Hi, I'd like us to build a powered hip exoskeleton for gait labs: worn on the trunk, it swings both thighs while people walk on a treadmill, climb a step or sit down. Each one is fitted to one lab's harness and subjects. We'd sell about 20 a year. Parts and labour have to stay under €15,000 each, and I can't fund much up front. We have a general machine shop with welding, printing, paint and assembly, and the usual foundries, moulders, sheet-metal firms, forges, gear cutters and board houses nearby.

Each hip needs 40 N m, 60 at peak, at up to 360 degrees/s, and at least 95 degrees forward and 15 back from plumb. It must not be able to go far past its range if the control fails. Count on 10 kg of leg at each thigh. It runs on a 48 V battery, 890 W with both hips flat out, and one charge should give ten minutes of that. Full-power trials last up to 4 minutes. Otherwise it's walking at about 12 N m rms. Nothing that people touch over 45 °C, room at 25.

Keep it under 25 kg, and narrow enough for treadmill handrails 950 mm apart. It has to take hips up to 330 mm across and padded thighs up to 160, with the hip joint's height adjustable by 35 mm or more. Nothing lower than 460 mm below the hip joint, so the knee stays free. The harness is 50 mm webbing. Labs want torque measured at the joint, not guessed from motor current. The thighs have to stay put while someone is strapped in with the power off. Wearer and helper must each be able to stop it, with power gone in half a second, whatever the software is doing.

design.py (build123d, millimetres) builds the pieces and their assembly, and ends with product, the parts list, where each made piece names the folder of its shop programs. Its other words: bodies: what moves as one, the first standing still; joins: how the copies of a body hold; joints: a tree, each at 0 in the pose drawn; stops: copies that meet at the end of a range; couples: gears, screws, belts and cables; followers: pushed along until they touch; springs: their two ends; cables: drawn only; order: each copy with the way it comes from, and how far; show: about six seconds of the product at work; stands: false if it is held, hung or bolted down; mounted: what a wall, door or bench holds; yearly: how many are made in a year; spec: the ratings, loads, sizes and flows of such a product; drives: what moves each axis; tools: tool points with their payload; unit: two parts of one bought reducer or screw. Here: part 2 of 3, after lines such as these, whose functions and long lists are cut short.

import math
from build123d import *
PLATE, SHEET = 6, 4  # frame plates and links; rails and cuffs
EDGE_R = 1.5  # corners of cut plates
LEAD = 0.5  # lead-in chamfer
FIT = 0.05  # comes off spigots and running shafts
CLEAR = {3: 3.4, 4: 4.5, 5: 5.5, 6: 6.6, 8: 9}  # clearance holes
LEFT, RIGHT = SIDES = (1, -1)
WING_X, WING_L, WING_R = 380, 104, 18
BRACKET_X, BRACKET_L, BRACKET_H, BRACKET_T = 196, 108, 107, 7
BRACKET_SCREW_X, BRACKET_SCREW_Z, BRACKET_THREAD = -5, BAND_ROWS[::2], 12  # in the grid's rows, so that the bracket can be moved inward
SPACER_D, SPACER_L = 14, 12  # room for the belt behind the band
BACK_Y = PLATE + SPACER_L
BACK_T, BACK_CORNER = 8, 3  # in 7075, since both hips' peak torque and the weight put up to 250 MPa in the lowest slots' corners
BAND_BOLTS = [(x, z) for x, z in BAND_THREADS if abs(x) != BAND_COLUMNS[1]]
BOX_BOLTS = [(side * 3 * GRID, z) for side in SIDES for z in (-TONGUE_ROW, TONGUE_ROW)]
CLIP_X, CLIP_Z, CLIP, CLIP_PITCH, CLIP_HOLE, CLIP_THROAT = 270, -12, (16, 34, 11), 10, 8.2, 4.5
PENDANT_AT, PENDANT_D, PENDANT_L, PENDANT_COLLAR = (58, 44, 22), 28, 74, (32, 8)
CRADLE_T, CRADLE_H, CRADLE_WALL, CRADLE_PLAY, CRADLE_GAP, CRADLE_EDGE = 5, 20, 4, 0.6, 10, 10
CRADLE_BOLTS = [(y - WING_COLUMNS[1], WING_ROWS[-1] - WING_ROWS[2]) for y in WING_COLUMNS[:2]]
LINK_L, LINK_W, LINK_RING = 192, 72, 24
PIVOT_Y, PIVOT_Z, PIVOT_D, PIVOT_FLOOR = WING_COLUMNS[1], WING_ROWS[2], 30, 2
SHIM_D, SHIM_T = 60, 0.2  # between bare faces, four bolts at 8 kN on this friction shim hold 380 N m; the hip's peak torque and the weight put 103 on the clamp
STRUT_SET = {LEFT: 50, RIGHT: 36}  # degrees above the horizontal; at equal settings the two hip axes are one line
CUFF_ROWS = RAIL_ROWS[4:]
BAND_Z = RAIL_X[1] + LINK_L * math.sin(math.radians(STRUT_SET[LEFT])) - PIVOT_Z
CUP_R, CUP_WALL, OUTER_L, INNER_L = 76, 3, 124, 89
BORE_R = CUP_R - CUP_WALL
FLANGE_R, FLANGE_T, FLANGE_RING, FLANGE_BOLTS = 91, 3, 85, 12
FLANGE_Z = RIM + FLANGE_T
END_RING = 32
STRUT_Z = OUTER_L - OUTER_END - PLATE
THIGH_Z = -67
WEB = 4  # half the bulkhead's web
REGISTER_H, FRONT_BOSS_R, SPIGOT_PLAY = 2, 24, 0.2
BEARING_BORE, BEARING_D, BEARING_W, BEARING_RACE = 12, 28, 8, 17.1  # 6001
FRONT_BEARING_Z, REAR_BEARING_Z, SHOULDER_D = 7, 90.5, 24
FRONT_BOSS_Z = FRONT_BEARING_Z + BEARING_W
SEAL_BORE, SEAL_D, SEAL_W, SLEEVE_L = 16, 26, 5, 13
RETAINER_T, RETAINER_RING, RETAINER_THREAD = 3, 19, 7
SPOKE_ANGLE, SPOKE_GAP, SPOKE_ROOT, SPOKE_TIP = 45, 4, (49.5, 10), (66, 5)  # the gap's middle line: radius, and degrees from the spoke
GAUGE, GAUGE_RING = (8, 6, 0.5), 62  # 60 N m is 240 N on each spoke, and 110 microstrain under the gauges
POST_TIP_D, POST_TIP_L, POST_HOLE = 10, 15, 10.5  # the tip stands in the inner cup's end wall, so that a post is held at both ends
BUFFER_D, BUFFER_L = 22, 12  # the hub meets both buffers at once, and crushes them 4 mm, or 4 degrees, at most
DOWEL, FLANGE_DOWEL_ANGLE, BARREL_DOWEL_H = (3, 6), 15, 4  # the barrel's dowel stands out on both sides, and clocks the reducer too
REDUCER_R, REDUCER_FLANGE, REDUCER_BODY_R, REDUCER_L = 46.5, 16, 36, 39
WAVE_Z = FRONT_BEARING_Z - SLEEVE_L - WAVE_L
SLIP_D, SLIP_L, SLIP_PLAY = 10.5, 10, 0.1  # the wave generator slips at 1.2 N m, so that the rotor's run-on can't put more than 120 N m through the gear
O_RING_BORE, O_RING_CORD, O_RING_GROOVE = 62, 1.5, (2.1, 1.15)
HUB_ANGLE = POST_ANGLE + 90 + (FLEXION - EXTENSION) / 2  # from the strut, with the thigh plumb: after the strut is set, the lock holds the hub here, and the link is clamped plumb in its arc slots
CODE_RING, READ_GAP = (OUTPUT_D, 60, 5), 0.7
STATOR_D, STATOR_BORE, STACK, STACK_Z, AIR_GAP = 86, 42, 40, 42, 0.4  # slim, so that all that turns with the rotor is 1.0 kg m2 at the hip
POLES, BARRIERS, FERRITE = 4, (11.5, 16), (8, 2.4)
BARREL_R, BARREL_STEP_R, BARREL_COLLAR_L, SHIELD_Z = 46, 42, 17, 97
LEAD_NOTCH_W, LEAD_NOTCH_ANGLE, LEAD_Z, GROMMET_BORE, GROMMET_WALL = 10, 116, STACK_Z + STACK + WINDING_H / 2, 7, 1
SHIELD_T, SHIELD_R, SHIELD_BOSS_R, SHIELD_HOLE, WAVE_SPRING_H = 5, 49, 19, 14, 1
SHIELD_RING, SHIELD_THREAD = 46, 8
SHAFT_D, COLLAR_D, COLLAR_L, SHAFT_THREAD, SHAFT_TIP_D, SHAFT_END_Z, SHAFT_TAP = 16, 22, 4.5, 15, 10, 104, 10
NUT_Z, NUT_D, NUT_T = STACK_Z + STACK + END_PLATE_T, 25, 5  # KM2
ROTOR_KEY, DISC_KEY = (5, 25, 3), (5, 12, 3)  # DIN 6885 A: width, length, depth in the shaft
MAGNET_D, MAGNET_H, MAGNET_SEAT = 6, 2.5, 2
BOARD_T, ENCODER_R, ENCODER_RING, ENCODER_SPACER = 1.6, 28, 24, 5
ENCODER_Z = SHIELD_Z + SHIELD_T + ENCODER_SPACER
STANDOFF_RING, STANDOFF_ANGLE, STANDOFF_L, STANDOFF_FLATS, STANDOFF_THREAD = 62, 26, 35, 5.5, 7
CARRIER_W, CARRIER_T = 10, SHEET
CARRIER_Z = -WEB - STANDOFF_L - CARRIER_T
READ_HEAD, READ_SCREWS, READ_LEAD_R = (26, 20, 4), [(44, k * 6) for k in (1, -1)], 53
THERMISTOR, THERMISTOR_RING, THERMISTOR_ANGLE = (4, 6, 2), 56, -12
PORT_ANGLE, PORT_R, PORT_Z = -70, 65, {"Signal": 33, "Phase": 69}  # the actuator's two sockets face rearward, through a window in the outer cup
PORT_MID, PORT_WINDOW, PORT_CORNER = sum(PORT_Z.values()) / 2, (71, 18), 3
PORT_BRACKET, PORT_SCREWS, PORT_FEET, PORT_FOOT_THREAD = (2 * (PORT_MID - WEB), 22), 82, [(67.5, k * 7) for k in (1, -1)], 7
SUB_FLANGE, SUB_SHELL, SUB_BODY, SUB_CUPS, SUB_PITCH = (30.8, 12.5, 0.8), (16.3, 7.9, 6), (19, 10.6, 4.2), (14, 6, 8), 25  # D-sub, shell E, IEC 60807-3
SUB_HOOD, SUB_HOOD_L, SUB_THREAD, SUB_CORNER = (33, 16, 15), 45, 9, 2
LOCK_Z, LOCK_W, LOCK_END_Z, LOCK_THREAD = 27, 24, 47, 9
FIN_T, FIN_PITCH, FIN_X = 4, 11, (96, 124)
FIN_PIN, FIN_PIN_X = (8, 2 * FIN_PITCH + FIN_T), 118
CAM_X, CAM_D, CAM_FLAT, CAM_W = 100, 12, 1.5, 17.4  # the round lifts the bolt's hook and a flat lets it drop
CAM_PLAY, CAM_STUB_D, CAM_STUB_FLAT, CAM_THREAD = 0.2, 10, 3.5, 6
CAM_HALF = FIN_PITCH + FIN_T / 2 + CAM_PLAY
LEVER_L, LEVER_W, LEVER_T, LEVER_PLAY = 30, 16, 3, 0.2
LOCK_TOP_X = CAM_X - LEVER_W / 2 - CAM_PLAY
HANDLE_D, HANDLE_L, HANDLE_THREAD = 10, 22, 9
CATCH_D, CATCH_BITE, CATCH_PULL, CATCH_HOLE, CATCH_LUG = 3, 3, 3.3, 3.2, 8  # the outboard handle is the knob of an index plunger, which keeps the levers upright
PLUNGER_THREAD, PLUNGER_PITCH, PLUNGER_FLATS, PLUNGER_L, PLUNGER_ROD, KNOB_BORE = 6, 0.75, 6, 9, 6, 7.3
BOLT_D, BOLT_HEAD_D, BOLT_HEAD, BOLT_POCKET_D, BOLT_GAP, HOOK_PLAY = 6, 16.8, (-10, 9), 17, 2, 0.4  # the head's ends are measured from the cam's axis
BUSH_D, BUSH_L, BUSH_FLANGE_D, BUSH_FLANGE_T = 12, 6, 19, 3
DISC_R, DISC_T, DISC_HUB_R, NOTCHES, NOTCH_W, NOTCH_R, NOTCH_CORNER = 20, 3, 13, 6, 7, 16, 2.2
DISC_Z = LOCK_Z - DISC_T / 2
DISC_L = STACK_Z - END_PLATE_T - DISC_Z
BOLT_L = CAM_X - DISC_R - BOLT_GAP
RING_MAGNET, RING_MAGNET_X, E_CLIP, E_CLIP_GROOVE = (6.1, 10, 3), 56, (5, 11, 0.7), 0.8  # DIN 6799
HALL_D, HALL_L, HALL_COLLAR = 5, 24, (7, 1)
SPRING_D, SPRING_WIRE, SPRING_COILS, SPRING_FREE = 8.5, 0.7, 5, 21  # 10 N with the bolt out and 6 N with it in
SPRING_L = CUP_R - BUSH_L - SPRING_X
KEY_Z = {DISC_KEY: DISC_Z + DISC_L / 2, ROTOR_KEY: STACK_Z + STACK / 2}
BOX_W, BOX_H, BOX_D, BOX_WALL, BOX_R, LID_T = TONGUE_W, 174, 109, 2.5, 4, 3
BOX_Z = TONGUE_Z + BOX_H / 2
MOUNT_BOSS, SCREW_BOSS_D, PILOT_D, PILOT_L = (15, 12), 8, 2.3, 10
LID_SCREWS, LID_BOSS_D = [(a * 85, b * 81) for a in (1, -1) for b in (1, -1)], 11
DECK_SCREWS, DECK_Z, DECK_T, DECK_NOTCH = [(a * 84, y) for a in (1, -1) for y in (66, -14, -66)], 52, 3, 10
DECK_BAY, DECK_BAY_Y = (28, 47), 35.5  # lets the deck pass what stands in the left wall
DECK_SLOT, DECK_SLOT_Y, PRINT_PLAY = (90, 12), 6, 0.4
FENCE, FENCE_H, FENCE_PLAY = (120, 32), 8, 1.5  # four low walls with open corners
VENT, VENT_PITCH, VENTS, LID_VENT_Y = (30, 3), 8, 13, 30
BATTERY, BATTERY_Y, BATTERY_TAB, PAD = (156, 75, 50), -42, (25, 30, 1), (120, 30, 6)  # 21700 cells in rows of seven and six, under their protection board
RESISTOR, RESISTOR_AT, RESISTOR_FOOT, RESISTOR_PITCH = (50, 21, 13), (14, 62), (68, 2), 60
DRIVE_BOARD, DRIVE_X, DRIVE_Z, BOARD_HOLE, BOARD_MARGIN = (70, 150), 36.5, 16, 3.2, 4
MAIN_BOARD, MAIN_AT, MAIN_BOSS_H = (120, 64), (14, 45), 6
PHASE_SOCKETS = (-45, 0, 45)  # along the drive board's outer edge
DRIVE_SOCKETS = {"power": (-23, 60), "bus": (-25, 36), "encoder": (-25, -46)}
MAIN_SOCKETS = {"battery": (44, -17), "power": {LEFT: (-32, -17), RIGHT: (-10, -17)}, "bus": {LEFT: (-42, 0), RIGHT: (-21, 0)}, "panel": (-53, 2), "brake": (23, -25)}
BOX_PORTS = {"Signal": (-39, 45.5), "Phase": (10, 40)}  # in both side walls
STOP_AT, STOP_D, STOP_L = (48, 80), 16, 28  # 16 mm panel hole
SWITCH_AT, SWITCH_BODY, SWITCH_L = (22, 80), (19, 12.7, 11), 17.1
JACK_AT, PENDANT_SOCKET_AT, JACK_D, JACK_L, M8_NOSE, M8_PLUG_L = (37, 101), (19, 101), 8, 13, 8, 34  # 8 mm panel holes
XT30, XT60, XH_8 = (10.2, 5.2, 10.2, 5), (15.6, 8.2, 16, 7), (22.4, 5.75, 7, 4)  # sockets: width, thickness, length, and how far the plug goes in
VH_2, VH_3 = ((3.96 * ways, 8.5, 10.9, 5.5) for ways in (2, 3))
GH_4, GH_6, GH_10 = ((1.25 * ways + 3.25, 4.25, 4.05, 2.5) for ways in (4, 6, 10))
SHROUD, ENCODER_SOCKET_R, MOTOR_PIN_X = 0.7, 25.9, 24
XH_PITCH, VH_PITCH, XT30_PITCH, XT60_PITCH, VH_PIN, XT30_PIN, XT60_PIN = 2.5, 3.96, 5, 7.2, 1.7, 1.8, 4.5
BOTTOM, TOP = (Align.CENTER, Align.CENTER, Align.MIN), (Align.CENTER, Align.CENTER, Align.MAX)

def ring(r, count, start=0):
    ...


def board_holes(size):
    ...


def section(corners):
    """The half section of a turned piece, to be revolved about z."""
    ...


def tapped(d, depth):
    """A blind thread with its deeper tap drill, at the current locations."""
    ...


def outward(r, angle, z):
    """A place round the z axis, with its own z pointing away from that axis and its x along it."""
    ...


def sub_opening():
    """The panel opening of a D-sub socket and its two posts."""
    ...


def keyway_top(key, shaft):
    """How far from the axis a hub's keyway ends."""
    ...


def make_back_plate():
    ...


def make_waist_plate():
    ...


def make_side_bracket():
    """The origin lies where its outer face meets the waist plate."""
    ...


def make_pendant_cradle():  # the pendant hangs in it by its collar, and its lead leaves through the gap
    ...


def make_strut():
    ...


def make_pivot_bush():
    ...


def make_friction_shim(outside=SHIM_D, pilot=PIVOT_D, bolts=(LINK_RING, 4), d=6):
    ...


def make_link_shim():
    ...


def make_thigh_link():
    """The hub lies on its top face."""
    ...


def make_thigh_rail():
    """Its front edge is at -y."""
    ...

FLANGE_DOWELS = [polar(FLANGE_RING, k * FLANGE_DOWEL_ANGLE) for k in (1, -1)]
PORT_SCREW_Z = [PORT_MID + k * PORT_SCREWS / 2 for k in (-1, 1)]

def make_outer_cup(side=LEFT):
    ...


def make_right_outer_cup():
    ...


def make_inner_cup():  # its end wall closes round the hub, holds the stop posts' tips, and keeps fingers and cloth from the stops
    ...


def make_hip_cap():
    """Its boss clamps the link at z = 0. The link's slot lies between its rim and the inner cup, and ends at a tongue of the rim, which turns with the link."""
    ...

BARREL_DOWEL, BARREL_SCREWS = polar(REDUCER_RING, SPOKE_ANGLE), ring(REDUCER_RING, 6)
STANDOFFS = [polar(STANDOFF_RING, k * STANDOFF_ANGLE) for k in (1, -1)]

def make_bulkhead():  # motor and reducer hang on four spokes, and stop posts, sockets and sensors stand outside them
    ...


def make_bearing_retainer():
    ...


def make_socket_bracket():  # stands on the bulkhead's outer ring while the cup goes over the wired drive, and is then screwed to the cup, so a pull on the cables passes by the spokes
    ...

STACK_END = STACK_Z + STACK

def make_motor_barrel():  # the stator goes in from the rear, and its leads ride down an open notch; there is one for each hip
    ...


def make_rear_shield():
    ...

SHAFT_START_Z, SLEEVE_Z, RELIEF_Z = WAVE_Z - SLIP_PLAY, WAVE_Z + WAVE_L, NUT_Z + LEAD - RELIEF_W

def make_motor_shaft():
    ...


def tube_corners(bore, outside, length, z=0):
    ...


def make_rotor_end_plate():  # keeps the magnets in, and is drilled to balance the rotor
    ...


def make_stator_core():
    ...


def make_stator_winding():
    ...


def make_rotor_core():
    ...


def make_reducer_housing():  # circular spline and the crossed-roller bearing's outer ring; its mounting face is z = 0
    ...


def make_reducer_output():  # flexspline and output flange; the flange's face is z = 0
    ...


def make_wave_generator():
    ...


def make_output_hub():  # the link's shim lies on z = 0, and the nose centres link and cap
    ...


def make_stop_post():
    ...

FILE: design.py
def make_encoder_carrier():  # a bridge on two standoffs, which holds the read head beside the hub's code ring, clear of its arms
    with BuildPart() as carrier:
        with BuildSketch():
            with BuildLine():
                FilletPolyline(STANDOFFS[0], *READ_SCREWS, STANDOFFS[1], radius=CARRIER_W)
                offset(amount=CARRIER_W / 2)
            make_face()
        extrude(amount=CARRIER_T)
        with Locations(*STANDOFFS, *READ_SCREWS):
            Hole(CLEAR[3] / 2)
    return carrier.part


def make_encoder_board():  # its sockets point along +x (to the drive), -x (read head, lock sensor and thermistor) and +y (strain gauges)
    with BuildPart() as board:
        Cylinder(ENCODER_R, BOARD_T, align=BOTTOM)
        with PolarLocations(ENCODER_RING, 4, 45):
            Hole(BOARD_HOLE / 2)
    return board.part


# ================================================================ parking lock
def make_lock_block():
    """The cam shaft's middle is the origin; the flange lies at -z."""
    with BuildPart() as block:
        with Locations((CUP_R - 2 - CAM_X, 0, FLANGE_Z - LOCK_Z)):
            Box(LOCK_TOP_X - CUP_R + 2, LOCK_W, LOCK_END_Z - FLANGE_Z, align=(Align.MIN, Align.CENTER, Align.MIN))
        with Locations((LOCK_TOP_X - CAM_X, 0, 0)):
            Box(FIN_X[0] - LOCK_TOP_X, LOCK_W, 2 * FIN_PITCH + FIN_T, align=(Align.MIN, Align.CENTER, Align.CENTER))
        with Locations([(FIN_X[0] - CAM_X, 0, k * FIN_PITCH) for k in (-1, 0, 1)]):
            Box(FIN_X[1] - FIN_X[0], LOCK_W, FIN_T, align=(Align.MIN, Align.CENTER, Align.CENTER))
        with BuildSketch(Plane.XY.offset(FIN_PITCH)):  # the catch's lug lies behind the lever's end
            with Locations((LEVER_L - CATCH_LUG / 2, 0)):
                SlotCenterToCenter(CATCH_LUG, CATCH_LUG)
            with Locations((LEVER_L, 0)):
                Circle(CATCH_HOLE / 2, mode=Mode.SUBTRACT)
        extrude(amount=FIN_T / 2, both=True)
        with Locations((-CAM_X, 0)):
            Hole(CUP_R)
        Hole(CAM_D / 2)
        with Locations((FIN_PIN_X - CAM_X, 0)):
            Hole(FIN_PIN[0] / 2)
        for d, end in ((BOLT_POCKET_D, BOLT_HEAD[1] + 1), (BUSH_FLANGE_D, CUP_R + BUSH_FLANGE_T - CAM_X)):
            with Locations(outward(end, 0, 0)):
                Cylinder(d / 2, CAM_X, align=TOP, mode=Mode.SUBTRACT)
        with Locations(Location((FLANGE_RING - CAM_X, 0, FLANGE_Z - LOCK_Z), (180, 0, 0))):
            tapped(5, LOCK_THREAD)
    return block.part


CAM_END = CAM_HALF + LEVER_T - CAM_PLAY
CAM_SHAFT = [(0, -CAM_END), (CAM_STUB_D / 2, -CAM_END, 0.3), (CAM_STUB_D / 2, -CAM_HALF), ((CAM_D - FIT) / 2, -CAM_HALF, 0.3),
             ((CAM_D - FIT) / 2, CAM_HALF, 0.3), (CAM_STUB_D / 2, CAM_HALF), (CAM_STUB_D / 2, CAM_END, 0.3), (0, CAM_END)]


def make_cam_shaft():  # the bolt is lifted with the levers upright, and let go with them laid to either side
    with BuildPart() as shaft:
        revolve(section(CAM_SHAFT), Axis.Z)
        with Locations([(0, k * (CAM_FLAT + CAM_D / 2)) for k in (1, -1)]):
            Box(CAM_D, CAM_D, CAM_W, mode=Mode.SUBTRACT)
        for end in (Rot(0, 0, 0), Rot(180, 0, 0)):
            with Locations([end * Pos(0, k * (CAM_STUB_FLAT + 1), CAM_HALF) for k in (1, -1)]):
                Box(CAM_D, 2, LEVER_T, align=BOTTOM, mode=Mode.SUBTRACT)
            with Locations(end * Pos(0, 0, CAM_END)):
                tapped(3, CAM_THREAD)
    return shaft.part


def make_lock_lever(catch=False):
    """The face toward the fins is z = 0."""
    with BuildPart() as lever:
        with BuildSketch():
            with Locations((LEVER_L / 2, 0)):
                SlotCenterToCenter(LEVER_L, LEVER_W)
        extrude(amount=LEVER_T)
        with BuildSketch():
            Circle((CAM_STUB_D + LEVER_PLAY) / 2)
            Rectangle(CAM_D, 2 * CAM_STUB_FLAT + LEVER_PLAY, mode=Mode.INTERSECT)
        extrude(amount=LEVER_T, mode=Mode.SUBTRACT)
        with Locations(Location((LEVER_L, 0, 0), (180, 0, 0))):
            if catch:
                Hole(PLUNGER_THREAD / 2)
            else:
                CounterSinkHole(CLEAR[3] / 2, FLAT_HEAD[3] / 2, counter_sink_angle=90)
    return lever.part


def make_catch_lever():
    return make_lock_lever(catch=True)


HANDLE_PIN = [(0, 0), (HANDLE_D / 2, 0), (HANDLE_D / 2, HANDLE_L, LEAD), (0, HANDLE_L)]


def make_handle_pin():
    with BuildPart() as pin:
        revolve(section(HANDLE_PIN), Axis.Z)
        with Locations(Rot(180, 0, 0)):
            tapped(3, HANDLE_THREAD)
    return pin.part


KNOB_DEPTH = PLUNGER_L - LEVER_PLAY
KNOB_THREAD = KNOB_DEPTH + PLUNGER_ROD + 1


def make_catch_knob():  # a handle like the other, bored to go over the plunger and screwed to its rod
    with BuildPart() as knob:
        revolve(section(HANDLE_PIN), Axis.Z)
        with Locations(Rot(180, 0, 0)):
            Hole(KNOB_BORE / 2, KNOB_DEPTH)
            tapped(3, KNOB_THREAD)
    return knob.part


LOCK_BOLT = [(0, -BOLT_L), ((BOLT_D - FIT) / 2, -BOLT_L, LEAD), ((BOLT_D - FIT) / 2, BOLT_HEAD[0]), (BOLT_HEAD_D / 2, BOLT_HEAD[0]), (BOLT_HEAD_D / 2, BOLT_HEAD[1], 0.3), (0, BOLT_HEAD[1])]
GROOVE_Z = RING_MAGNET_X - E_CLIP[2] - CAM_X


def make_lock_bolt():  # its head hooks round the cam shaft, whose axis is x
    with BuildPart() as bolt:
        revolve(section(LOCK_BOLT), Axis.Z)
        revolve(section(tube_corners(E_CLIP[0], BOLT_D, E_CLIP_GROOVE, GROOVE_Z)), Axis.Z, mode=Mode.SUBTRACT)
        with Locations((0, CAM_D / 2 + HOOK_PLAY / 2, (CAM_D - FIT) / 2)):
            Box(BOLT_HEAD_D, BOLT_HEAD_D, CAM_D + HOOK_PLAY, align=(Align.CENTER, Align.MAX, Align.MAX), mode=Mode.SUBTRACT)
    return bolt.part


LOCK_BUSH = [(BOLT_D / 2, -BUSH_L), ((BUSH_D - FIT) / 2, -BUSH_L, LEAD), ((BUSH_D - FIT) / 2, 0), (BUSH_FLANGE_D / 2 - FIT, 0), (BUSH_FLANGE_D / 2 - FIT, BUSH_FLANGE_T, LEAD), (BOLT_D / 2, BUSH_FLANGE_T)]


def make_lock_bush():  # guides the bolt, seats its spring and locates the block
    with BuildPart() as bush:
        revolve(section(LOCK_BUSH), Axis.Z)
    return bush.part


def make_lock_spring():
    return make_tube(SPRING_D - 2 * SPRING_WIRE, SPRING_D, SPRING_L)


LOCK_DISC = [(SHAFT_D / 2, 0, LEAD), (DISC_R, 0), (DISC_R, DISC_T), (DISC_HUB_R, DISC_T), (DISC_HUB_R, DISC_L, LEAD), (SHAFT_D / 2, DISC_L, LEAD)]


def make_lock_disc():  # the sprung bolt waits on its rim, and drops into a notch within 0.6 degrees of the hip
    with BuildPart() as disc:
        revolve(section(LOCK_DISC), Axis.Z)
        with BuildSketch(), PolarLocations(DISC_R, NOTCHES):
            RectangleRounded(2 * (DISC_R - NOTCH_R), NOTCH_W, NOTCH_CORNER)
        extrude(amount=DISC_T, mode=Mode.SUBTRACT)
        Box(keyway_top(DISC_KEY, SHAFT_D), DISC_KEY[0], DISC_L, align=(Align.MIN, Align.CENTER, Align.MIN), mode=Mode.SUBTRACT)
    return disc.part


# ================================================================ electronics box
def in_box(points):
    """Places on the tongue, as the box sees them."""
    return [(-x, z - BOX_Z) for x, z in points]


DRIVE_SCREWS = [(x - side * DRIVE_X, y) for side in SIDES for x, y in board_holes(DRIVE_BOARD)]
MAIN_SCREWS = [(MAIN_AT[0] + x, MAIN_AT[1] + y) for x, y in board_holes(MAIN_BOARD)]
MAIN_Z = DECK_Z + DECK_T + MAIN_BOSS_H
ROOM = (BOX_W - 2 * BOX_WALL, BOX_H - 2 * BOX_WALL)


def on_wall(side, y, z):
    """A place on the box's left or right wall, with z outward."""
    return Location(Plane((-side * BOX_W / 2, y, z), x_dir=(0, 0, 1), z_dir=(-side, 0, 0)))


def box_port(side, use):
    return on_wall(side, *BOX_PORTS[use]) * Rot(0, 0, 90)


def make_box():
    with BuildPart() as box:
        with BuildSketch():
            RectangleRounded(BOX_W, BOX_H, BOX_R)
        extrude(amount=BOX_D)
        with BuildSketch(Plane.XY.offset(BOX_WALL)):
            RectangleRounded(*ROOM, BOX_R - BOX_WALL)
        extrude(amount=BOX_D, mode=Mode.SUBTRACT)
        for places, d, height in ((LID_SCREWS, LID_BOSS_D, BOX_D), (in_box(BOX_BOLTS), *MOUNT_BOSS)):
            with Locations(places):
                Box(d, d - 1, height, align=BOTTOM)
        for places, height in ((DRIVE_SCREWS, DRIVE_Z), (DECK_SCREWS, DECK_Z)):
            with Locations(places):
                Cylinder(SCREW_BOSS_D / 2 + (height == DECK_Z), height, align=BOTTOM)
                with Locations((0, 0, height)):
                    Hole(PILOT_D / 2, PILOT_L)
        with Locations(in_box(BOX_BOLTS)):
            Hole(INSERT_D[6] / 2)
        with Locations((0, 0, BOX_D)), Locations(LID_SCREWS):
            Hole(INSERT_D[4] / 2, PILOT_L)
        with BuildSketch(*(box_port(side, use) for side in SIDES for use in BOX_PORTS)):
            add(sub_opening())
        extrude(amount=-BOX_WALL, mode=Mode.SUBTRACT)
        with Locations([on_wall(LEFT, *at) for at in (JACK_AT, PENDANT_SOCKET_AT)]):
            Hole((JACK_D + PRINT_PLAY) / 2, BOX_WALL)
        with Locations(on_wall(LEFT, *STOP_AT)):
            Hole((STOP_D + PRINT_PLAY) / 2, BOX_WALL)
        with Locations(on_wall(LEFT, *SWITCH_AT)):
            Box(SWITCH_BODY[0] + PRINT_PLAY / 2, SWITCH_BODY[1] + PRINT_PLAY / 2, BOX_WALL, align=TOP, mode=Mode.SUBTRACT)
        with BuildSketch(Plane.XZ.offset(ROOM[1] / 2)), Locations((0, (DRIVE_Z + DECK_Z) / 2)), GridLocations(VENT_PITCH, 0, VENTS, 1):
            SlotOverall(*VENT, rotation=90)
        extrude(amount=BOX_WALL, mode=Mode.SUBTRACT)
    return box.part


RESISTOR_SCREWS = [(RESISTOR_AT[0] + k * RESISTOR_PITCH / 2, RESISTOR_AT[1]) for k in (1, -1)]


def make_lid():  # it is the brake resistor's heat sink too
    with BuildPart() as lid:
        with BuildSketch():
            RectangleRounded(BOX_W, BOX_H, BOX_R)
            with Locations((0, LID_VENT_Y)), GridLocations(VENT_PITCH, 0, VENTS, 1):
                SlotOverall(*VENT, rotation=90, mode=Mode.SUBTRACT)
        extrude(amount=LID_T)
        with Locations(LID_SCREWS):
            Hole(CLEAR[4] / 2)
        with Locations(RESISTOR_SCREWS):
            Hole(CLEAR[3] / 2)
    return lid.part


def make_deck():  # carries the main board and the battery above the drives
    with BuildPart() as deck:
        with BuildSketch():
            Rectangle(ROOM[0] - 2 * PRINT_PLAY, ROOM[1] - 2 * PRINT_PLAY)
            with GridLocations(*ROOM, 2, 2):
                RectangleRounded(2 * DECK_NOTCH, 2 * DECK_NOTCH, 1, mode=Mode.SUBTRACT)
            with Locations((-ROOM[0] / 2, DECK_BAY_Y)):
                RectangleRounded(2 * DECK_BAY[0], DECK_BAY[1], BOX_R, mode=Mode.SUBTRACT)
            with Locations((0, DECK_SLOT_Y)):
                SlotOverall(*DECK_SLOT, mode=Mode.SUBTRACT)
        extrude(amount=DECK_T)
        with BuildSketch(Plane.XY.offset(DECK_T)), Locations((0, BATTERY_Y)):
            with GridLocations(0, BATTERY[1] + FENCE_PLAY + BOX_WALL, 1, 2):
                Rectangle(FENCE[0], BOX_WALL)
            with GridLocations(BATTERY[0] + FENCE_PLAY + BOX_WALL, 0, 2, 1):
                Rectangle(BOX_WALL, FENCE[1])
        extrude(amount=FENCE_H)
        with Locations(MAIN_SCREWS):
            Cylinder(SCREW_BOSS_D / 2, DECK_T + MAIN_BOSS_H, align=BOTTOM)
            Hole(PILOT_D / 2)
        with Locations(DECK_SCREWS):
            Hole(CLEAR[3] / 2)
    return deck.part

def make_board(size, *sockets):
    """sockets: (places, pattern of pins, hole)"""
    with BuildPart() as board:
        with BuildSketch():
            RectangleRounded(*size, EDGE_R)
        extrude(amount=BOARD_T)
        with Locations(board_holes(size)):
            Hole(BOARD_HOLE / 2)
        for places, pattern, d in sockets:
            with Locations(*places), GridLocations(*pattern):
                Hole(d / 2)
    return board.part


def make_drive_board():  # nine half bridges and their controller
    return make_board(DRIVE_BOARD, ([DRIVE_SOCKETS["power"]], (XT30_PITCH, 0, 2, 1), XT30_PIN), ([(MOTOR_PIN_X, y) for y in PHASE_SOCKETS], (0, VH_PITCH, 1, 3), VH_PIN))


def make_main_board():  # fuses, power switch, brake chopper, 12 V supply, gait controller and inertial sensor
    return make_board(MAIN_BOARD, (MAIN_SOCKETS["power"].values(), (XT30_PITCH, 0, 2, 1), XT30_PIN), ([MAIN_SOCKETS["battery"]], (XT60_PITCH, 0, 2, 1), XT60_PIN),
                      ([MAIN_SOCKETS["brake"]], (VH_PITCH, 0, 2, 1), VH_PIN))


def make_battery_pad():  # the lid squeezes it to 4
    with BuildPart() as pad:
        with BuildSketch():
            RectangleRounded(*PAD[:2], BOX_R)
        extrude(amount=PAD[2])
    return pad.part


# ================================================================ bought parts
CAP_HEAD = {3: (5.5, 2.5), 4: (7, 3), 5: (8.5, 4), 6: (10, 5), 8: (13, 6)}  # ISO 4762: head, key
BUTTON_HEAD = {3: (5.7, 1.65, 2), 4: (7.6, 2.2, 2.5), 5: (9.5, 2.75, 3), 6: (10.5, 3.3, 4)}  # ISO 7380: head, height, key
FLAT_HEAD = {3: 6.72}  # ISO 10642
INSERT_D, INSERT_L = {4: 5.6, 6: 8}, {4: 8, 6: 9.5}  # the holes that standard heat-set inserts ask for; their knurl is left out


def socket(key, top, depth):
    with BuildSketch(Plane.XY.offset(top)) as hexagon:
        RegularPolygon(key / 2, 6, major_radius=False)
    extrude(hexagon.sketch, amount=-depth, mode=Mode.SUBTRACT)


def make_cap_screw(d, length):
    head, key = CAP_HEAD[d]
    with BuildPart() as screw:
        revolve(section([(0, -length), (d / 2, -length, d / 10), (d / 2, 0), (head / 2, 0), (head / 2, d, d / 10), (0, d)]), Axis.Z)
        socket(key, d, d / 2)
    return screw.part


def make_button_screw(d, length):
    head, height, key = BUTTON_HEAD[d]
    with BuildPart() as screw:
        with BuildSketch(Plane.XZ):
            with BuildLine():
                Polyline((0.65 * key, height), (0, height), (0, -length), (0.4 * d, -length), (d / 2, d / 10 - length), (d / 2, 0), (head / 2, 0), (head / 2, 0.15 * height))
                RadiusArc((head / 2, 0.15 * height), (0.65 * key, height), -0.6 * head)
            make_face()
        revolve(axis=Axis.Z)
        socket(key, height, 0.6 * height)
    return screw.part


def make_flat_screw(d, length):
    with BuildPart() as screw:
        revolve(section([(0, -length), (d / 2, -length, d / 10), (d / 2, (d - FLAT_HEAD[d]) / 2), (FLAT_HEAD[d] / 2, 0), (0, 0)]), Axis.Z)
        socket(BUTTON_HEAD[d][2], 0, 0.4 * d)
    return screw.part


def make_tapping_screw(d=2.9, length=9.5):
    with BuildPart() as screw:
        revolve(section([(0, -length), (d / 2, -length, d / 3), (d / 2, 0), (5.6 / 2, 0), (5.6 / 2, 2.2, 0.8), (0, 2.2)]), Axis.Z)
        with Locations((0, 0, 2.2)), PolarLocations(0, 2, 0, 180):
            Box(3, 0.7, 1.2, align=TOP, mode=Mode.SUBTRACT)
    return screw.part


def make_nut(d, flats, height, collar=0):
    with BuildPart() as nut:
        with BuildSketch():
            RegularPolygon(flats / 2, 6, major_radius=False)
        extrude(amount=height)
        Cylinder(0.47 * flats, height + collar, align=BOTTOM)
        Hole(d / 2)
    return nut.part


def make_tube(bore, outside, length):
    """Washers, spacers, sleeves, buffers and ring magnets."""
    with BuildPart() as tube:
        Cylinder(outside / 2, length, align=BOTTOM)
        Hole(bore / 2)
    return tube.part


def make_bearing_ring(bore, outside):  # balls and shields are left out
    with BuildPart() as race:
        revolve(section([(r, z, 0.3) if r in (BEARING_BORE / 2, BEARING_D / 2) else (r, z) for r, z in tube_corners(bore, outside, BEARING_W)]), Axis.Z)
    return race.part


def make_dowel(d, length):
    with BuildPart() as dowel:
        revolve(section([(0, 0), (d / 2, 0, d / 10), (d / 2, length, d / 10), (0, length)]), Axis.Z)
    return dowel.part


def make_e_clip():
    with BuildPart() as clip:
        add(make_tube(*E_CLIP))
        Box(E_CLIP[1], 0.82 * E_CLIP[0], E_CLIP[2], align=(Align.MIN, Align.CENTER, Align.MIN), mode=Mode.SUBTRACT)
    return clip.part


def make_plunger_body():
    with BuildPart() as body:
        with BuildSketch():
            RegularPolygon(PLUNGER_FLATS / 2, 6, major_radius=False)
        extrude(amount=PLUNGER_L)
        Cylinder(PLUNGER_THREAD / 2, LEVER_T, align=TOP)
        Hole((CATCH_D + FIT) / 2)
    return body.part


def make_plunger_pin():  # its collar and spring are left out
    tip = -LEVER_T - CATCH_BITE
    with BuildPart() as pin:
        revolve(section([(0, tip), (CATCH_D / 2, tip, 0.3), (CATCH_D / 2, PLUNGER_L + PLUNGER_ROD, 0.3), (0, PLUNGER_L + PLUNGER_ROD)]), Axis.Z)
    return pin.part


def make_insert(d):
    with BuildPart() as insert:
        Cylinder(INSERT_D[d] / 2, INSERT_L[d], align=TOP)
        Hole(d / 2)
    return insert.part


def make_lip_seal():
    with BuildPart() as seal:
        revolve(section([(SEAL_D / 2, 0, LEAD), (SEAL_D / 2, SEAL_W, LEAD), (SEAL_BORE / 2 + 1, SEAL_W), (SEAL_BORE / 2, 1.5), (SEAL_BORE / 2, 1), (SEAL_BORE / 2 + 2, 0.5),
                         (SEAL_BORE / 2 + 2, SEAL_W - 1.5), (SEAL_D / 2 - 1.5, SEAL_W - 1.5), (SEAL_D / 2 - 1.5, 0)]), Axis.Z)
    return seal.part


def make_lead_grommet():  # the slit by which it goes round the leads is left out
    """In the barrel's frame, with its notch at +x."""
    with BuildPart() as grommet:
        for lip, top in ((0, SHIELD_Z), (GROMMET_WALL, SHIELD_Z - REGISTER_H - LEAD)):
            with BuildSketch(Plane.XY.offset(STACK_END)):
                Circle(SHIELD_R + lip)
                if lip:
                    Circle(SHIELD_R, mode=Mode.SUBTRACT)
                    Circle(STATOR_D / 2)
                Circle(STATOR_D / 2 - lip, mode=Mode.SUBTRACT)
                Rectangle(BORE_R, LEAD_NOTCH_W + 2 * lip, align=(Align.MIN, Align.CENTER), mode=Mode.INTERSECT)
            extrude(amount=top - STACK_END)
        with Locations(outward(SHIELD_R, 0, LEAD_Z)):
            Hole(GROMMET_BORE / 2)
    return grommet.part


def make_lock_sensor():
    with BuildPart() as sensor:
        Cylinder(HALL_D / 2, HALL_L, align=BOTTOM)
        chamfer(sensor.edges().sort_by(Axis.Z)[-1], LEAD)
        Cylinder(HALL_COLLAR[0] / 2, HALL_COLLAR[1], align=TOP)
    return sensor.part


def make_read_head():
    """The code ring's axis is z, and the carrier lies on z = 0."""
    with BuildPart() as head:
        with Locations((CODE_RING[1] / 2 + READ_GAP, 0)):
            Box(*READ_HEAD, align=(Align.MIN, Align.CENTER, Align.MAX))
        with Locations(READ_SCREWS):
            Hole(3 / 2)
    return head.part


def make_o_ring():
    with BuildPart() as o_ring:
        Torus((O_RING_BORE + O_RING_CORD) / 2, O_RING_CORD / 2)
    return o_ring.part


def make_key(key):
    with BuildPart() as bar:
        with BuildSketch(Plane.YZ):
            SlotOverall(key[1], key[0], rotation=90)
        extrude(amount=key[0])
    return bar.part


def make_shaft_nut():
    with BuildPart() as nut:
        revolve(section([(SHAFT_THREAD / 2, 0), (NUT_D / 2, 0), (NUT_D / 2, NUT_T, 1), (SHAFT_THREAD / 2, NUT_T)]), Axis.Z)
        with PolarLocations(NUT_D / 2, 4):
            Box(4, 4, NUT_T, align=BOTTOM, mode=Mode.SUBTRACT)
    return nut.part


def make_block(size):
    """Ferrite magnets, strain gauges and the thermistor."""
    with BuildPart() as block:
        Box(*size, align=BOTTOM)
    return block.part


def make_rod(d, length):
    """The rotor encoder's magnet."""
    with BuildPart() as rod:
        Cylinder(d / 2, length, align=BOTTOM)
    return rod.part


def make_battery():
    with BuildPart() as battery:
        Box(*BATTERY, align=BOTTOM)
        fillet(battery.edges().filter_by(Axis.Y), BOX_R)
        with Locations((0, BATTERY[1] / 2, BATTERY[2])):
            Box(*BATTERY_TAB, align=(Align.CENTER, Align.MIN, Align.MAX))
    return battery.part


def make_brake_resistor():
    with BuildPart() as resistor:
        Box(*RESISTOR, align=TOP)
        Box(RESISTOR_FOOT[0], RESISTOR[1], RESISTOR_FOOT[1], align=TOP)
        with GridLocations(RESISTOR_PITCH, 0, 2, 1):
            Hole(CLEAR[3] / 2)
    return resistor.part


def make_stop_pendant():
    """The collar's underside is z = 0."""
    grip, (collar, height) = PENDANT_D / 2, PENDANT_COLLAR
    with BuildPart() as pendant:
        revolve(section([(0, -PENDANT_L), (grip, -PENDANT_L, 5), (grip, 0), (collar / 2, 0), (collar / 2, height, 1), (7, height), (7, height + 6), (15, height + 6), (15, height + 18, 3), (0, height + 18)]), Axis.Z)
    return pendant.part


def make_charge_jack():
    with BuildPart() as jack:
        revolve(section([(0, -JACK_L), (3.25, -JACK_L), (3.25, -8), (JACK_D / 2, -8), (JACK_D / 2, 0), (5, 0), (5, 2), (2.8, 2), (2.8, -7), (1, -7), (1, 1), (0, 1)]), Axis.Z)
    return jack.part


def make_pendant_socket():  # IEC 61076-2-104
    with BuildPart() as socket_m8:
        revolve(section([(0, -JACK_L), (3.25, -JACK_L), (3.25, -8), (JACK_D / 2, -8), (JACK_D / 2, 0), (5.5, 0), (5.5, 2), (JACK_D / 2, 2), (JACK_D / 2, M8_NOSE), (0, M8_NOSE)]), Axis.Z)
    return socket_m8.part


def make_pendant_plug():
    with BuildPart() as plug:
        revolve(section([(JACK_D / 2, 3), (5, 3), (5, 24), (3.5, M8_PLUG_L), (0, M8_PLUG_L), (0, M8_NOSE), (JACK_D / 2, M8_NOSE)]), Axis.Z)
    return plug.part


def make_stop_button():
    with BuildPart() as button:
        revolve(section([(0, -STOP_L), (STOP_D / 2, -STOP_L), (STOP_D / 2, 0), (10, 0), (10, 4), (7, 4), (7, 10), (15, 10), (15, 20, 3), (0, 20)]), Axis.Z)
    return button.part


def make_rocker_switch():
    with BuildPart() as switch:
        Box(*SWITCH_BODY, align=TOP)
        Box(7.8, 4.8, SWITCH_L, align=TOP)
        Box(21, 15, 2, align=BOTTOM)
        with BuildSketch(Plane.XZ):
            Polygon((-8.3, 2), (8.3, 2), (8.3, 5.1), (0, 3.1), (-8.3, 3.1), align=None)
        extrude(amount=5, both=True)
    return switch.part


def keyed(size, less=0):  # a connector's section, which its bevelled side keys; the contacts are left out
    with BuildSketch() as outline:
        Rectangle(size[0] - 2 * less, size[1] - 2 * less)
        chamfer(outline.vertices().group_by(Axis.X)[0], size[1] / 4)
    return outline.sketch


def make_socket(size):
    """Its mouth is z = 0."""
    with BuildPart() as body:
        extrude(keyed(size), amount=-size[2])
        extrude(keyed(size, SHROUD), amount=-size[3] - 0.5, mode=Mode.SUBTRACT)
    return body.part


def make_plug(size):
    with BuildPart() as plug:
        extrude(keyed(size), amount=size[3])
        extrude(keyed(size, SHROUD), amount=-size[3])
    return plug.part


SUB_FACE = SUB_FLANGE[2] + SUB_SHELL[2]


def d_shell(grow=0, z=0):  # pins and sockets are drawn alike, and the contacts are left out
    with BuildSketch(Plane.XY.offset(z)) as shell:
        Trapezoid(SUB_SHELL[0] + 2 * grow, SUB_SHELL[1] + 2 * grow, 80)
        fillet(shell.vertices(), 2 + grow)
    return shell.sketch


def make_sub_socket():
    """The panel's face is z = 0."""
    with BuildPart() as body:
        with BuildSketch():
            RectangleRounded(*SUB_FLANGE[:2], 1)
            with GridLocations(SUB_PITCH, 0, 2, 1):
                Circle(BOARD_HOLE / 2, mode=Mode.SUBTRACT)
        extrude(amount=SUB_FLANGE[2])
        extrude(d_shell(), amount=SUB_FACE)
        with BuildSketch():
            RectangleRounded(*SUB_BODY[:2], SUB_CORNER)
        extrude(amount=-SUB_BODY[2])
        Box(*SUB_CUPS, align=TOP)
    return body.part


def make_sub_plug():
    """In its socket's frame, with its hood and two thumbscrews."""
    with BuildPart() as plug:
        with BuildSketch(Plane.XY.offset(SUB_FACE)):
            RectangleRounded(*SUB_HOOD[:2], PORT_CORNER)
        extrude(amount=SUB_HOOD[2])
        with BuildSketch(Plane.XY.offset(SUB_FACE)):
            RectangleRounded(SUB_HOOD[1], SUB_HOOD[1], PORT_CORNER)
        extrude(amount=SUB_HOOD_L - SUB_FACE)
        extrude(d_shell(0.5, SUB_FACE), amount=0.5 - SUB_SHELL[2])
        extrude(d_shell(), amount=SUB_FACE, mode=Mode.SUBTRACT)
        with Locations((0, 0, SUB_FACE)), GridLocations(SUB_PITCH, 0, 2, 1):
            Cylinder(3 / 2, 4, align=TOP)
            Cylinder(3, 2 * SUB_HOOD[2], align=BOTTOM)
    return plug.part


def make_hex_post(flats, length, stud, thread):
    """Jack posts and standoffs: M3 outside below, and inside above."""
    with BuildPart() as post:
        with BuildSketch():
            RegularPolygon(flats / 2, 6, major_radius=False, rotation=30)
        extrude(amount=length)
        Cylinder(3 / 2, stud, align=TOP)
        with Locations((0, 0, length)):
            Hole(3 / 2, thread)
    return post.part


def make_cable_clip():
    with BuildPart() as clip:
        Box(*CLIP, align=BOTTOM)
        with BuildSketch(Plane.YZ), Locations((0, CLIP[2] / 2)), GridLocations(CLIP_PITCH, 0, 3, 1):
            Circle(CLIP_HOLE / 2)
            Rectangle(CLIP_THROAT, CLIP[2], align=(Align.CENTER, Align.MIN))
        extrude(amount=CLIP[0], both=True, mode=Mode.SUBTRACT)
    return clip.part


# ================================================================ frames
FLIP = Rot(180, 0, 0)
TORSO = Pos(0, 0, BAND_Z)
BOX = TORSO * Location(Plane((0, BACK_Y + BACK_T, BOX_Z), x_dir=(-1, 0, 0), z_dir=(0, 1, 0)))
MAIN = BOX * Pos(*MAIN_AT, MAIN_Z)


def waist(side):
    return TORSO * Rot(0, 90 - 90 * side, 0)


def forward(x, y, z):
    """A place on the torso, with z to the front."""
    return TORSO * Location((x, y, z), (90, 0, 0))


def wing(side):
    """The strut's pivot on the wing's outer face, with z outward."""
    return TORSO * Location(Plane((side * (WING_X + PLATE), PIVOT_Y, PIVOT_Z), x_dir=(0, 1, 0), z_dir=(side, 0, 0)))


def housing(side, angle=0):
    """The actuator's frame, turned from the strut by an angle over the top toward the front."""
    return wing(side) * Rot(0, 0, side * STRUT_SET[side]) * Pos(-LINK_L, 0, SHIM_T - STRUT_Z) * Rot(0, 0, side * angle)


def hanging(side):
    """The angle from the strut to the thigh, which hangs plumb."""
    return 270 - STRUT_SET[side]


def thigh(side):
    return housing(side, hanging(side))


def hub_frame(side):
    return housing(side, HUB_ANGLE)


def turned_over(side, z):
    """The middle plane of the rail, which lies the other way up on the right."""
    return thigh(side) * Pos(0, 0, z) * Rot(90 - 90 * side, 0, 0)


def rotor_encoder(side):
    return housing(side, -90) * Pos(0, 0, ENCODER_Z + BOARD_T) * FLIP


def radial(side, x):
    """A place on the lock bolt's line, with z outward."""
    return housing(side) * outward(x, 0, LOCK_Z)


def hip_port(side, use):
    return housing(side, PORT_ANGLE) * outward(PORT_R, 0, PORT_Z[use])


def ports(side, *uses):
    """The D-sub sockets of that side: on the actuator, then on the box."""
    return [at for use in uses for at in (hip_port(side, use), BOX * box_port(side, use))]


def gauges(side):
    return [housing(side, SPOKE_ANGLE + turn) * Pos(GAUGE_RING, 0, WEB) for turn in (0, 180)]


def levers(side):
    return [housing(side) * Pos(CAM_X, 0, LOCK_Z) * end * Pos(0, 0, CAM_HALF) for end in (Rot(0, 0, 0), FLIP)]


def drive(side):
    return BOX * Pos(-side * DRIVE_X, 0, DRIVE_Z) * Rot(0, 0, 90 + 90 * side)


def upright(board, size, at, angle=0):
    """The mouth of a socket that stands on a board."""
    return board * Location((*at, BOARD_T + size[2]), angle)


def lying(board, size, x, y=0):
    """The mouth of a socket that lies on a board and opens to +x."""
    return board * Location(Plane((x, y, BOARD_T + size[1] / 2), x_dir=(0, 1, 0), z_dir=(1, 0, 0)))


def mouths(side):
    """That side's connectors by their use, each with the board that carries it."""
    return {
        "Motor": [("drive", upright(drive(side), VH_3, (MOTOR_PIN_X, y), 90)) for y in PHASE_SOCKETS],
        "Power": [("drive", upright(drive(side), XT30, DRIVE_SOCKETS["power"])), ("main", upright(MAIN, XT30, MAIN_SOCKETS["power"][side], 180))],
        "Bus": [("drive", upright(drive(side), GH_4, DRIVE_SOCKETS["bus"])), ("main", upright(MAIN, GH_4, MAIN_SOCKETS["bus"][side]))],
        "Sensor": [("drive", upright(drive(side), GH_10, DRIVE_SOCKETS["encoder"], 180))],
        "Encoder": [("rotor", lying(rotor_encoder(side) * Rot(0, 0, turn), GH_10, ENCODER_SOCKET_R)) for turn in (0, 180)],
        "Gauge": [("rotor", lying(rotor_encoder(side) * Rot(0, 0, 90), GH_6, ENCODER_SOCKET_R))],
    }


def every(use):
    return [at for side in SIDES for _, at in mouths(side)[use]]


def spots(frame, points, z, turn=Rot(0, 0, 0)):
    """The places of a pattern in that frame on both sides."""
    return [frame(side) * Pos(x, y, z) * turn for side in SIDES for x, y in points]


ON_AXIS = [(0, 0)]
MAIN_MOUTHS = {"Battery": upright(MAIN, XT60, MAIN_SOCKETS["battery"], 180), "Panel": upright(MAIN, XH_8, MAIN_SOCKETS["panel"], 90), "Brake": upright(MAIN, VH_2, MAIN_SOCKETS["brake"])}
JACK_POSTS = [at * Pos(k * SUB_PITCH / 2, 0) for side in SIDES for at in ports(side, *PORT_Z) for k in (1, -1)]
PENDANT = wing(LEFT) * Location(PENDANT_AT, (-90, 0, 0))
M8_PORTS = [BOX * on_wall(LEFT, *at) for at in (JACK_AT, PENDANT_SOCKET_AT)]
CLAMP_BOLTS = ring(LINK_RING, 4)
CUFF_SCREWS, CUFF_BOLT = [(LINK_L - LINK_RING, 0), (LINK_L + LINK_RING, 0)], [(CUFF_ROWS[-1], 0)]
RAIL_Z, CUFF_Z = THIGH_Z - SHEET, THIGH_Z - 2 * SHEET
WASHER_T = {3: 0.8, 4: 1.5, 6: 1.6}

if __name__ == "__main__":
    waist_plate, side_bracket, strut, pivot_bush = make_waist_plate(), make_side_bracket(), make_strut(), make_pivot_bush()
    inner_cup, bulkhead, retainer, bracket = make_inner_cup(), make_bulkhead(), make_bearing_retainer(), make_socket_bracket()
    barrel, shield, shaft, end_plate = make_motor_barrel(), make_rear_shield(), make_motor_shaft(), make_rotor_end_plate()
    stator, winding, rotor, ferrite = make_stator_core(), make_stator_winding(), make_rotor_core(), make_block((FERRITE[1] - 2 * FIT, FERRITE[0], STACK))
    reducer, output, generator, hub, post = make_reducer_housing(), make_reducer_output(), make_wave_generator(), make_output_hub(), make_stop_post()
    carrier, encoder, magnet, drive_board = make_encoder_carrier(), make_encoder_board(), make_rod(MAGNET_D, MAGNET_H), make_drive_board()
    lock_block, cam, lever, handle, bolt = make_lock_block(), make_cam_shaft(), make_lock_lever(), make_handle_pin(), make_lock_bolt()
    catch_lever, knob, plunger, catch_pin = make_catch_lever(), make_catch_knob(), make_plunger_body(), make_plunger_pin()
    lock_bush, spring, disc, link, rail = make_lock_bush(), make_lock_spring(), make_lock_disc(), make_thigh_link(), make_thigh_rail()
    ring_magnet, e_clip, hall, gauge = make_tube(*RING_MAGNET), make_e_clip(), make_lock_sensor(), make_block(GAUGE)
    hip_cap, link_shim, code_ring, read_head, thermistor = make_hip_cap(), make_link_shim(), make_tube(*CODE_RING), make_read_head(), make_block(THERMISTOR)
    standoff, grommet, fin_pin = make_hex_post(STANDOFF_FLATS, STANDOFF_L, STANDOFF_THREAD, STANDOFF_THREAD), make_lead_grommet(), make_dowel(*FIN_PIN)
    slip_ring, buffer, dowel, barrel_dowel = make_tube(SLIP_D, BEARING_BORE, SLIP_L), make_tube(POST_TIP_D + 2 * FIT, BUFFER_D, BUFFER_L), make_dowel(*DOWEL), make_dowel(DOWEL[0], 2 * (WEB + BARREL_DOWEL_H))
    inner_ring, outer_ring = make_bearing_ring(BEARING_BORE, BEARING_RACE), make_bearing_ring(BEARING_RACE + 2 * FIT, BEARING_D)
    seal, sleeve, o_ring, shaft_nut = make_lip_seal(), make_tube(BEARING_BORE, SEAL_BORE, SLEEVE_L), make_o_ring(), make_shaft_nut()
    wave_spring, band_spacer, board_spacer = make_tube(21, BEARING_D - 1, WAVE_SPRING_H), make_tube(6.4, SPACER_D, SPACER_L), make_tube(3.2, 6, ENCODER_SPACER)
    washer_3, washer_4, washer_6 = make_tube(3.2, 9, WASHER_T[3]), make_tube(4.3, 16, WASHER_T[4]), make_tube(6.4, 12, WASHER_T[6])
    nut_3, nut_5, nut_6, panel_nut, clip = make_nut(3, 5.5, 2.4, 1.6), make_nut(5, 8, 4.7, 1.5), make_nut(6, 10, 5.2, 1.8), make_nut(JACK_D, 10, 2), make_cable_clip()
    insert_4, insert_6, tapping, handle_screw = make_insert(4), make_insert(6), make_tapping_screw(), make_flat_screw(3, 10)
    sockets, plugs = ({size: make(size) for size in (VH_2, VH_3, XT30, XT60, XH_8, GH_4, GH_6, GH_10)} for make in (make_socket, make_plug))
    sub_socket, sub_plug, jack_post, shim = make_sub_socket(), make_sub_plug(), make_hex_post(5, SUB_SHELL[2], SUB_THREAD, SUB_SHELL[2] - 1), make_friction_shim()
    keys = {key: make_key(key) for key in KEY_Z}
    key_places = {key: spots(housing, [(SHAFT_D / 2 - key[2], 0)], z) for key, z in KEY_Z.items()}
    cap = {size: make_cap_screw(*size) for size in ((3, 14), (4, 10), (4, 30), (5, 35), (6, 16), (8, 20))}
    button = {size: make_button_screw(*size) for size in ((3, 6), (3, 8), (3, 10), (3, 12), (4, 10), (5, 12), (5, 16), (6, 10), (6, 14), (6, 16), (6, 20), (6, 25))}
    assembly = Compound(children=[
        forward(0, BACK_Y + BACK_T, 0) * make_back_plate(),  # Back plate-1
        *[waist(side) * waist_plate for side in SIDES],  # Waist plate
        *[waist(side) * Pos(BRACKET_X, 0) * side_bracket for side in SIDES],  # Side bracket
        *[waist(side) * Location((BRACKET_X + BRACKET_SCREW_X, PLATE, z), (-90, 0, 0)) * button[5, 16] for side in SIDES for z in BRACKET_SCREW_Z],  # Bracket screw
        *[forward(x, BACK_Y, z) * band_spacer for x, z in BAND_BOLTS],  # Band spacer
        *[forward(x, 0, z) * button[6, 25] for x, z in BAND_BOLTS],  # Band bolt
        *[forward(side * CLIP_X, PLATE, CLIP_Z) * FLIP * clip for side in SIDES],  # Cable clip
        BOX * make_box(),  # Box-1
        *[forward(x, BACK_Y + BACK_T, z) * insert_6 for x, z in BOX_BOLTS],  # Box insert
        *[forward(x, BACK_Y, z) * button[6, 16] for x, z in BOX_BOLTS],  # Box screw
        *[at * sub_socket for side in SIDES for at in ports(side, "Phase")],  # Phase socket
        *[at * sub_plug for side in SIDES for at in ports(side, "Phase")],  # Phase plug
        *[at * sub_socket for side in SIDES for at in ports(side, "Signal")],  # Signal socket
        *[at * sub_plug for side in SIDES for at in ports(side, "Signal")],  # Signal plug
        *[at * Pos(0, 0, SUB_FLANGE[2]) * jack_post for at in JACK_POSTS],  # Jack post
        *[at * Pos(0, 0, -BOX_WALL) * Rot(180, 0, 30) * nut_3 for at in JACK_POSTS],  # Jack nut
        *[drive(side) * drive_board for side in SIDES],  # Drive board
        *[BOX * Pos(x, y, DRIVE_Z + BOARD_T) * tapping for x, y in DRIVE_SCREWS],  # Drive board screw
        *[at * sockets[VH_3] for at in every("Motor")],  # Motor socket
        *[at * plugs[VH_3] for at in every("Motor")],  # Motor plug
        *[at * sockets[XT30] for at in every("Power")],  # Power socket
        *[at * plugs[XT30] for at in every("Power")],  # Power plug
        *[at * sockets[GH_4] for at in every("Bus")],  # Bus socket
        *[at * plugs[GH_4] for at in every("Bus")],  # Bus plug
        *[at * sockets[GH_10] for at in every("Sensor")],  # Sensor socket
        *[at * plugs[GH_10] for at in every("Sensor")],  # Sensor plug
        MAIN_MOUTHS["Panel"] * sockets[XH_8],  # Panel socket-1
        MAIN_MOUTHS["Panel"] * plugs[XH_8],  # Panel plug-1
        MAIN_MOUTHS["Brake"] * sockets[VH_2],  # Brake socket-1
        MAIN_MOUTHS["Brake"] * plugs[VH_2],  # Brake plug-1
        MAIN_MOUTHS["Battery"] * sockets[XT60],  # Battery socket-1
        MAIN_MOUTHS["Battery"] * plugs[XT60],  # Battery plug-1
        BOX * Pos(0, 0, DECK_Z) * make_deck(),  # Deck-1
        *[BOX * Pos(x, y, DECK_Z + DECK_T) * tapping for x, y in DECK_SCREWS],  # Deck screw
        MAIN * make_main_board(),  # Main board-1
        *[BOX * Pos(x, y, MAIN_Z + BOARD_T) * tapping for x, y in MAIN_SCREWS],  # Main board screw
        BOX * Pos(0, BATTERY_Y, DECK_Z + DECK_T) * make_battery(),  # Battery-1
        BOX * Pos(0, BATTERY_Y, BOX_D - PAD[2]) * make_battery_pad(),  # Battery pad-1
        BOX * on_wall(LEFT, *STOP_AT) * make_stop_button(),  # Stop button-1
        BOX * on_wall(LEFT, *STOP_AT) * Pos(0, 0, -BOX_WALL) * FLIP * make_nut(STOP_D, 19, 4),  # Stop button nut-1
        BOX * on_wall(LEFT, *SWITCH_AT) * make_rocker_switch(),  # Main switch-1
        M8_PORTS[0] * make_charge_jack(),  # Charge jack-1
        M8_PORTS[1] * make_pendant_socket(),  # Pendant socket-1
        *[at * Pos(0, 0, -BOX_WALL) * FLIP * panel_nut for at in M8_PORTS],  # Panel nut
        M8_PORTS[1] * make_pendant_plug(),  # Pendant plug-1
        wing(LEFT) * make_pendant_cradle(),  # Pendant cradle-1
        *[wing(LEFT) * Pos(x, y, -PLATE) * FLIP * button[6, 20] for x, y in CRADLE_BOLTS],  # Cradle bolt
        *[wing(LEFT) * Pos(x, y, CRADLE_T) * nut_6 for x, y in CRADLE_BOLTS],  # Cradle nut
        PENDANT * make_stop_pendant(),  # Stop pendant-1
        BOX * Pos(0, 0, BOX_D) * make_lid(),  # Lid-1
        BOX * Pos(*RESISTOR_AT, BOX_D) * make_brake_resistor(),  # Brake resistor-1

        *[BOX * Pos(x, y, BOX_D + LID_T) * button[3, 10] for x, y in RESISTOR_SCREWS],  # Resistor screw
        *[BOX * Pos(x, y, BOX_D - RESISTOR_FOOT[1]) * FLIP * nut_3 for x, y in RESISTOR_SCREWS],  # Resistor nut
        *[BOX * Pos(x, y, BOX_D) * insert_4 for x, y in LID_SCREWS],  # Lid insert
        *[BOX * Pos(x, y, BOX_D + LID_T) * button[4, 10] for x, y in LID_SCREWS],  # Lid screw
        *[at * pivot_bush for at in spots(wing, ON_AXIS, 0)],  # Pivot bush
        *[at * button[6, 16] for at in spots(wing, ON_AXIS, PIVOT_FLOOR)],  # Pivot bolt
        *[at * nut_6 for at in spots(wing, ON_AXIS, -PLATE, FLIP)],  # Pivot nut
        *[at * shim for at in spots(wing, ON_AXIS, 0)],  # Friction shim
        *[at * washer_6 for at in spots(wing, CLAMP_BOLTS, SHIM_T + PLATE)],  # Clamp washer
        *[at * button[6, 25] for at in spots(wing, CLAMP_BOLTS, SHIM_T + PLATE + WASHER_T[6])],  # Clamp bolt
        *[at * washer_6 for at in spots(wing, CLAMP_BOLTS, -PLATE, FLIP)],  # Nut washer
        *[at * nut_6 for at in spots(wing, CLAMP_BOLTS, -PLATE - WASHER_T[6], FLIP)],  # Clamp nut
        *[at * strut for at in spots(housing, ON_AXIS, STRUT_Z)],  # Strut
        *[at * button[5, 12] for at in spots(housing, ring(END_RING, 8)[1:], OUTER_L)],  # Strut screw
        housing(LEFT) * make_outer_cup(),  # Outer cup-1
        housing(RIGHT) * make_right_outer_cup(),  # Right outer cup-1
        *[housing(side, PORT_ANGLE) * bracket for side in SIDES],  # Socket bracket
        *[housing(side, PORT_ANGLE) * outward(CUP_R, 0, z) * button[4, 10] for side in SIDES for z in PORT_SCREW_Z],  # Socket bracket screw
        *[housing(side, PORT_ANGLE) * Pos(x, y, -WEB) * FLIP * cap[3, 14] for side in SIDES for x, y in PORT_FEET],  # Socket foot screw
        *[housing(side) * FLIP * inner_cup for side in SIDES],  # Inner cup
        *[housing(side, 360 * k / FLANGE_BOLTS) * Pos(FLANGE_RING, 0, FLANGE_Z) * button[5, 16] for side in SIDES for k in range(1, FLANGE_BOLTS)],  # Flange bolt
        *[housing(side, 360 * k / FLANGE_BOLTS) * Pos(FLANGE_RING, 0, -FLANGE_Z) * Rot(180, 0, 30) * nut_5 for side in SIDES for k in range(1, FLANGE_BOLTS)],  # Flange nut
        *[at * button[5, 16] for at in spots(housing, [(FLANGE_RING, 0)], -FLANGE_Z, FLIP)],  # Lock screw
        *[housing(side) * bulkhead for side in SIDES],  # Bulkhead
        *[at * dowel for at in spots(housing, FLANGE_DOWELS, -DOWEL[1] / 2)],  # Flange dowel
        *[at * barrel_dowel for at in spots(housing, [BARREL_DOWEL], -WEB - BARREL_DOWEL_H)],  # Barrel dowel
        *[at * gauge for side in SIDES for at in gauges(side)],  # Strain gauge
        *[housing(side) * seal for side in SIDES],  # Lip seal
        *[housing(side) * Pos(0, 0, z) * outer_ring for side in SIDES for z in (FRONT_BEARING_Z, REAR_BEARING_Z)],  # Bearing outer ring
        *[housing(side) * Pos(0, 0, z) * inner_ring for side in SIDES for z in (FRONT_BEARING_Z, REAR_BEARING_Z)],  # Bearing inner ring
        *[at * retainer for at in spots(housing, ON_AXIS, FRONT_BOSS_Z)],  # Bearing retainer
        *[at * button[3, 8] for at in spots(housing, ring(RETAINER_RING, 4), FRONT_BOSS_Z + RETAINER_T)],  # Retainer screw
        *[housing(side) * barrel for side in SIDES],  # Motor barrel
        *[at * cap[4, 30] for at in spots(housing, BARREL_SCREWS, -WEB - REDUCER_FLANGE, FLIP)],  # Barrel screw
        *[at * stator for at in spots(housing, ON_AXIS, STACK_Z)],  # Stator core
        *[at * winding for at in spots(housing, ON_AXIS, STACK_Z)],  # Stator winding
        *[at * wave_spring for at in spots(housing, ON_AXIS, REAR_BEARING_Z + BEARING_W)],  # Wave spring
        *[at * shield for at in spots(housing, ON_AXIS, SHIELD_Z)],  # Rear shield
        *[at * button[3, 12] for at in spots(housing, ring(SHIELD_RING, 4), SHIELD_Z + SHIELD_T)],  # Shield screw
        *[at * board_spacer for at in spots(housing, ring(ENCODER_RING, 4, 45), SHIELD_Z + SHIELD_T)],  # Encoder spacer
        *[rotor_encoder(side) * encoder for side in SIDES],  # Encoder board
        *[at * sockets[GH_10] for at in every("Encoder")],  # Encoder socket
        *[at * plugs[GH_10] for at in every("Encoder")],  # Encoder plug
        *[at * sockets[GH_6] for at in every("Gauge")],  # Gauge socket
        *[at * plugs[GH_6] for at in every("Gauge")],  # Gauge plug
        *[at * button[3, 12] for at in spots(rotor_encoder, ring(ENCODER_RING, 4, 45), 0, FLIP)],  # Rotor encoder screw
        *[at * read_head for at in spots(housing, ON_AXIS, CARRIER_Z)],  # Read head
        *[at * button[3, 8] for at in spots(housing, READ_SCREWS, CARRIER_Z + CARRIER_T)],  # Output encoder screw
        *[at * standoff for at in spots(housing, STANDOFFS, -WEB, FLIP)],  # Carrier standoff
        *[at * carrier for at in spots(housing, ON_AXIS, CARRIER_Z)],  # Encoder carrier
        *[at * button[3, 10] for at in spots(housing, STANDOFFS, CARRIER_Z, FLIP)],  # Carrier screw
        *[housing(side, THERMISTOR_ANGLE) * Pos(THERMISTOR_RING, 0, -WEB) * FLIP * thermistor for side in SIDES],  # Case thermistor
        *[housing(side) * shaft for side in SIDES],  # Motor shaft
        *[at * sleeve for at in spots(housing, ON_AXIS, SLEEVE_Z)],  # Seal sleeve
        *[at * slip_ring for at in spots(housing, ON_AXIS, WAVE_Z)],  # Slip ring
        *[at * keys[DISC_KEY] for at in key_places[DISC_KEY]],  # Disc key
        *[at * keys[ROTOR_KEY] for at in key_places[ROTOR_KEY]],  # Rotor key
        *[at * disc for at in spots(housing, ON_AXIS, DISC_Z)],  # Lock disc
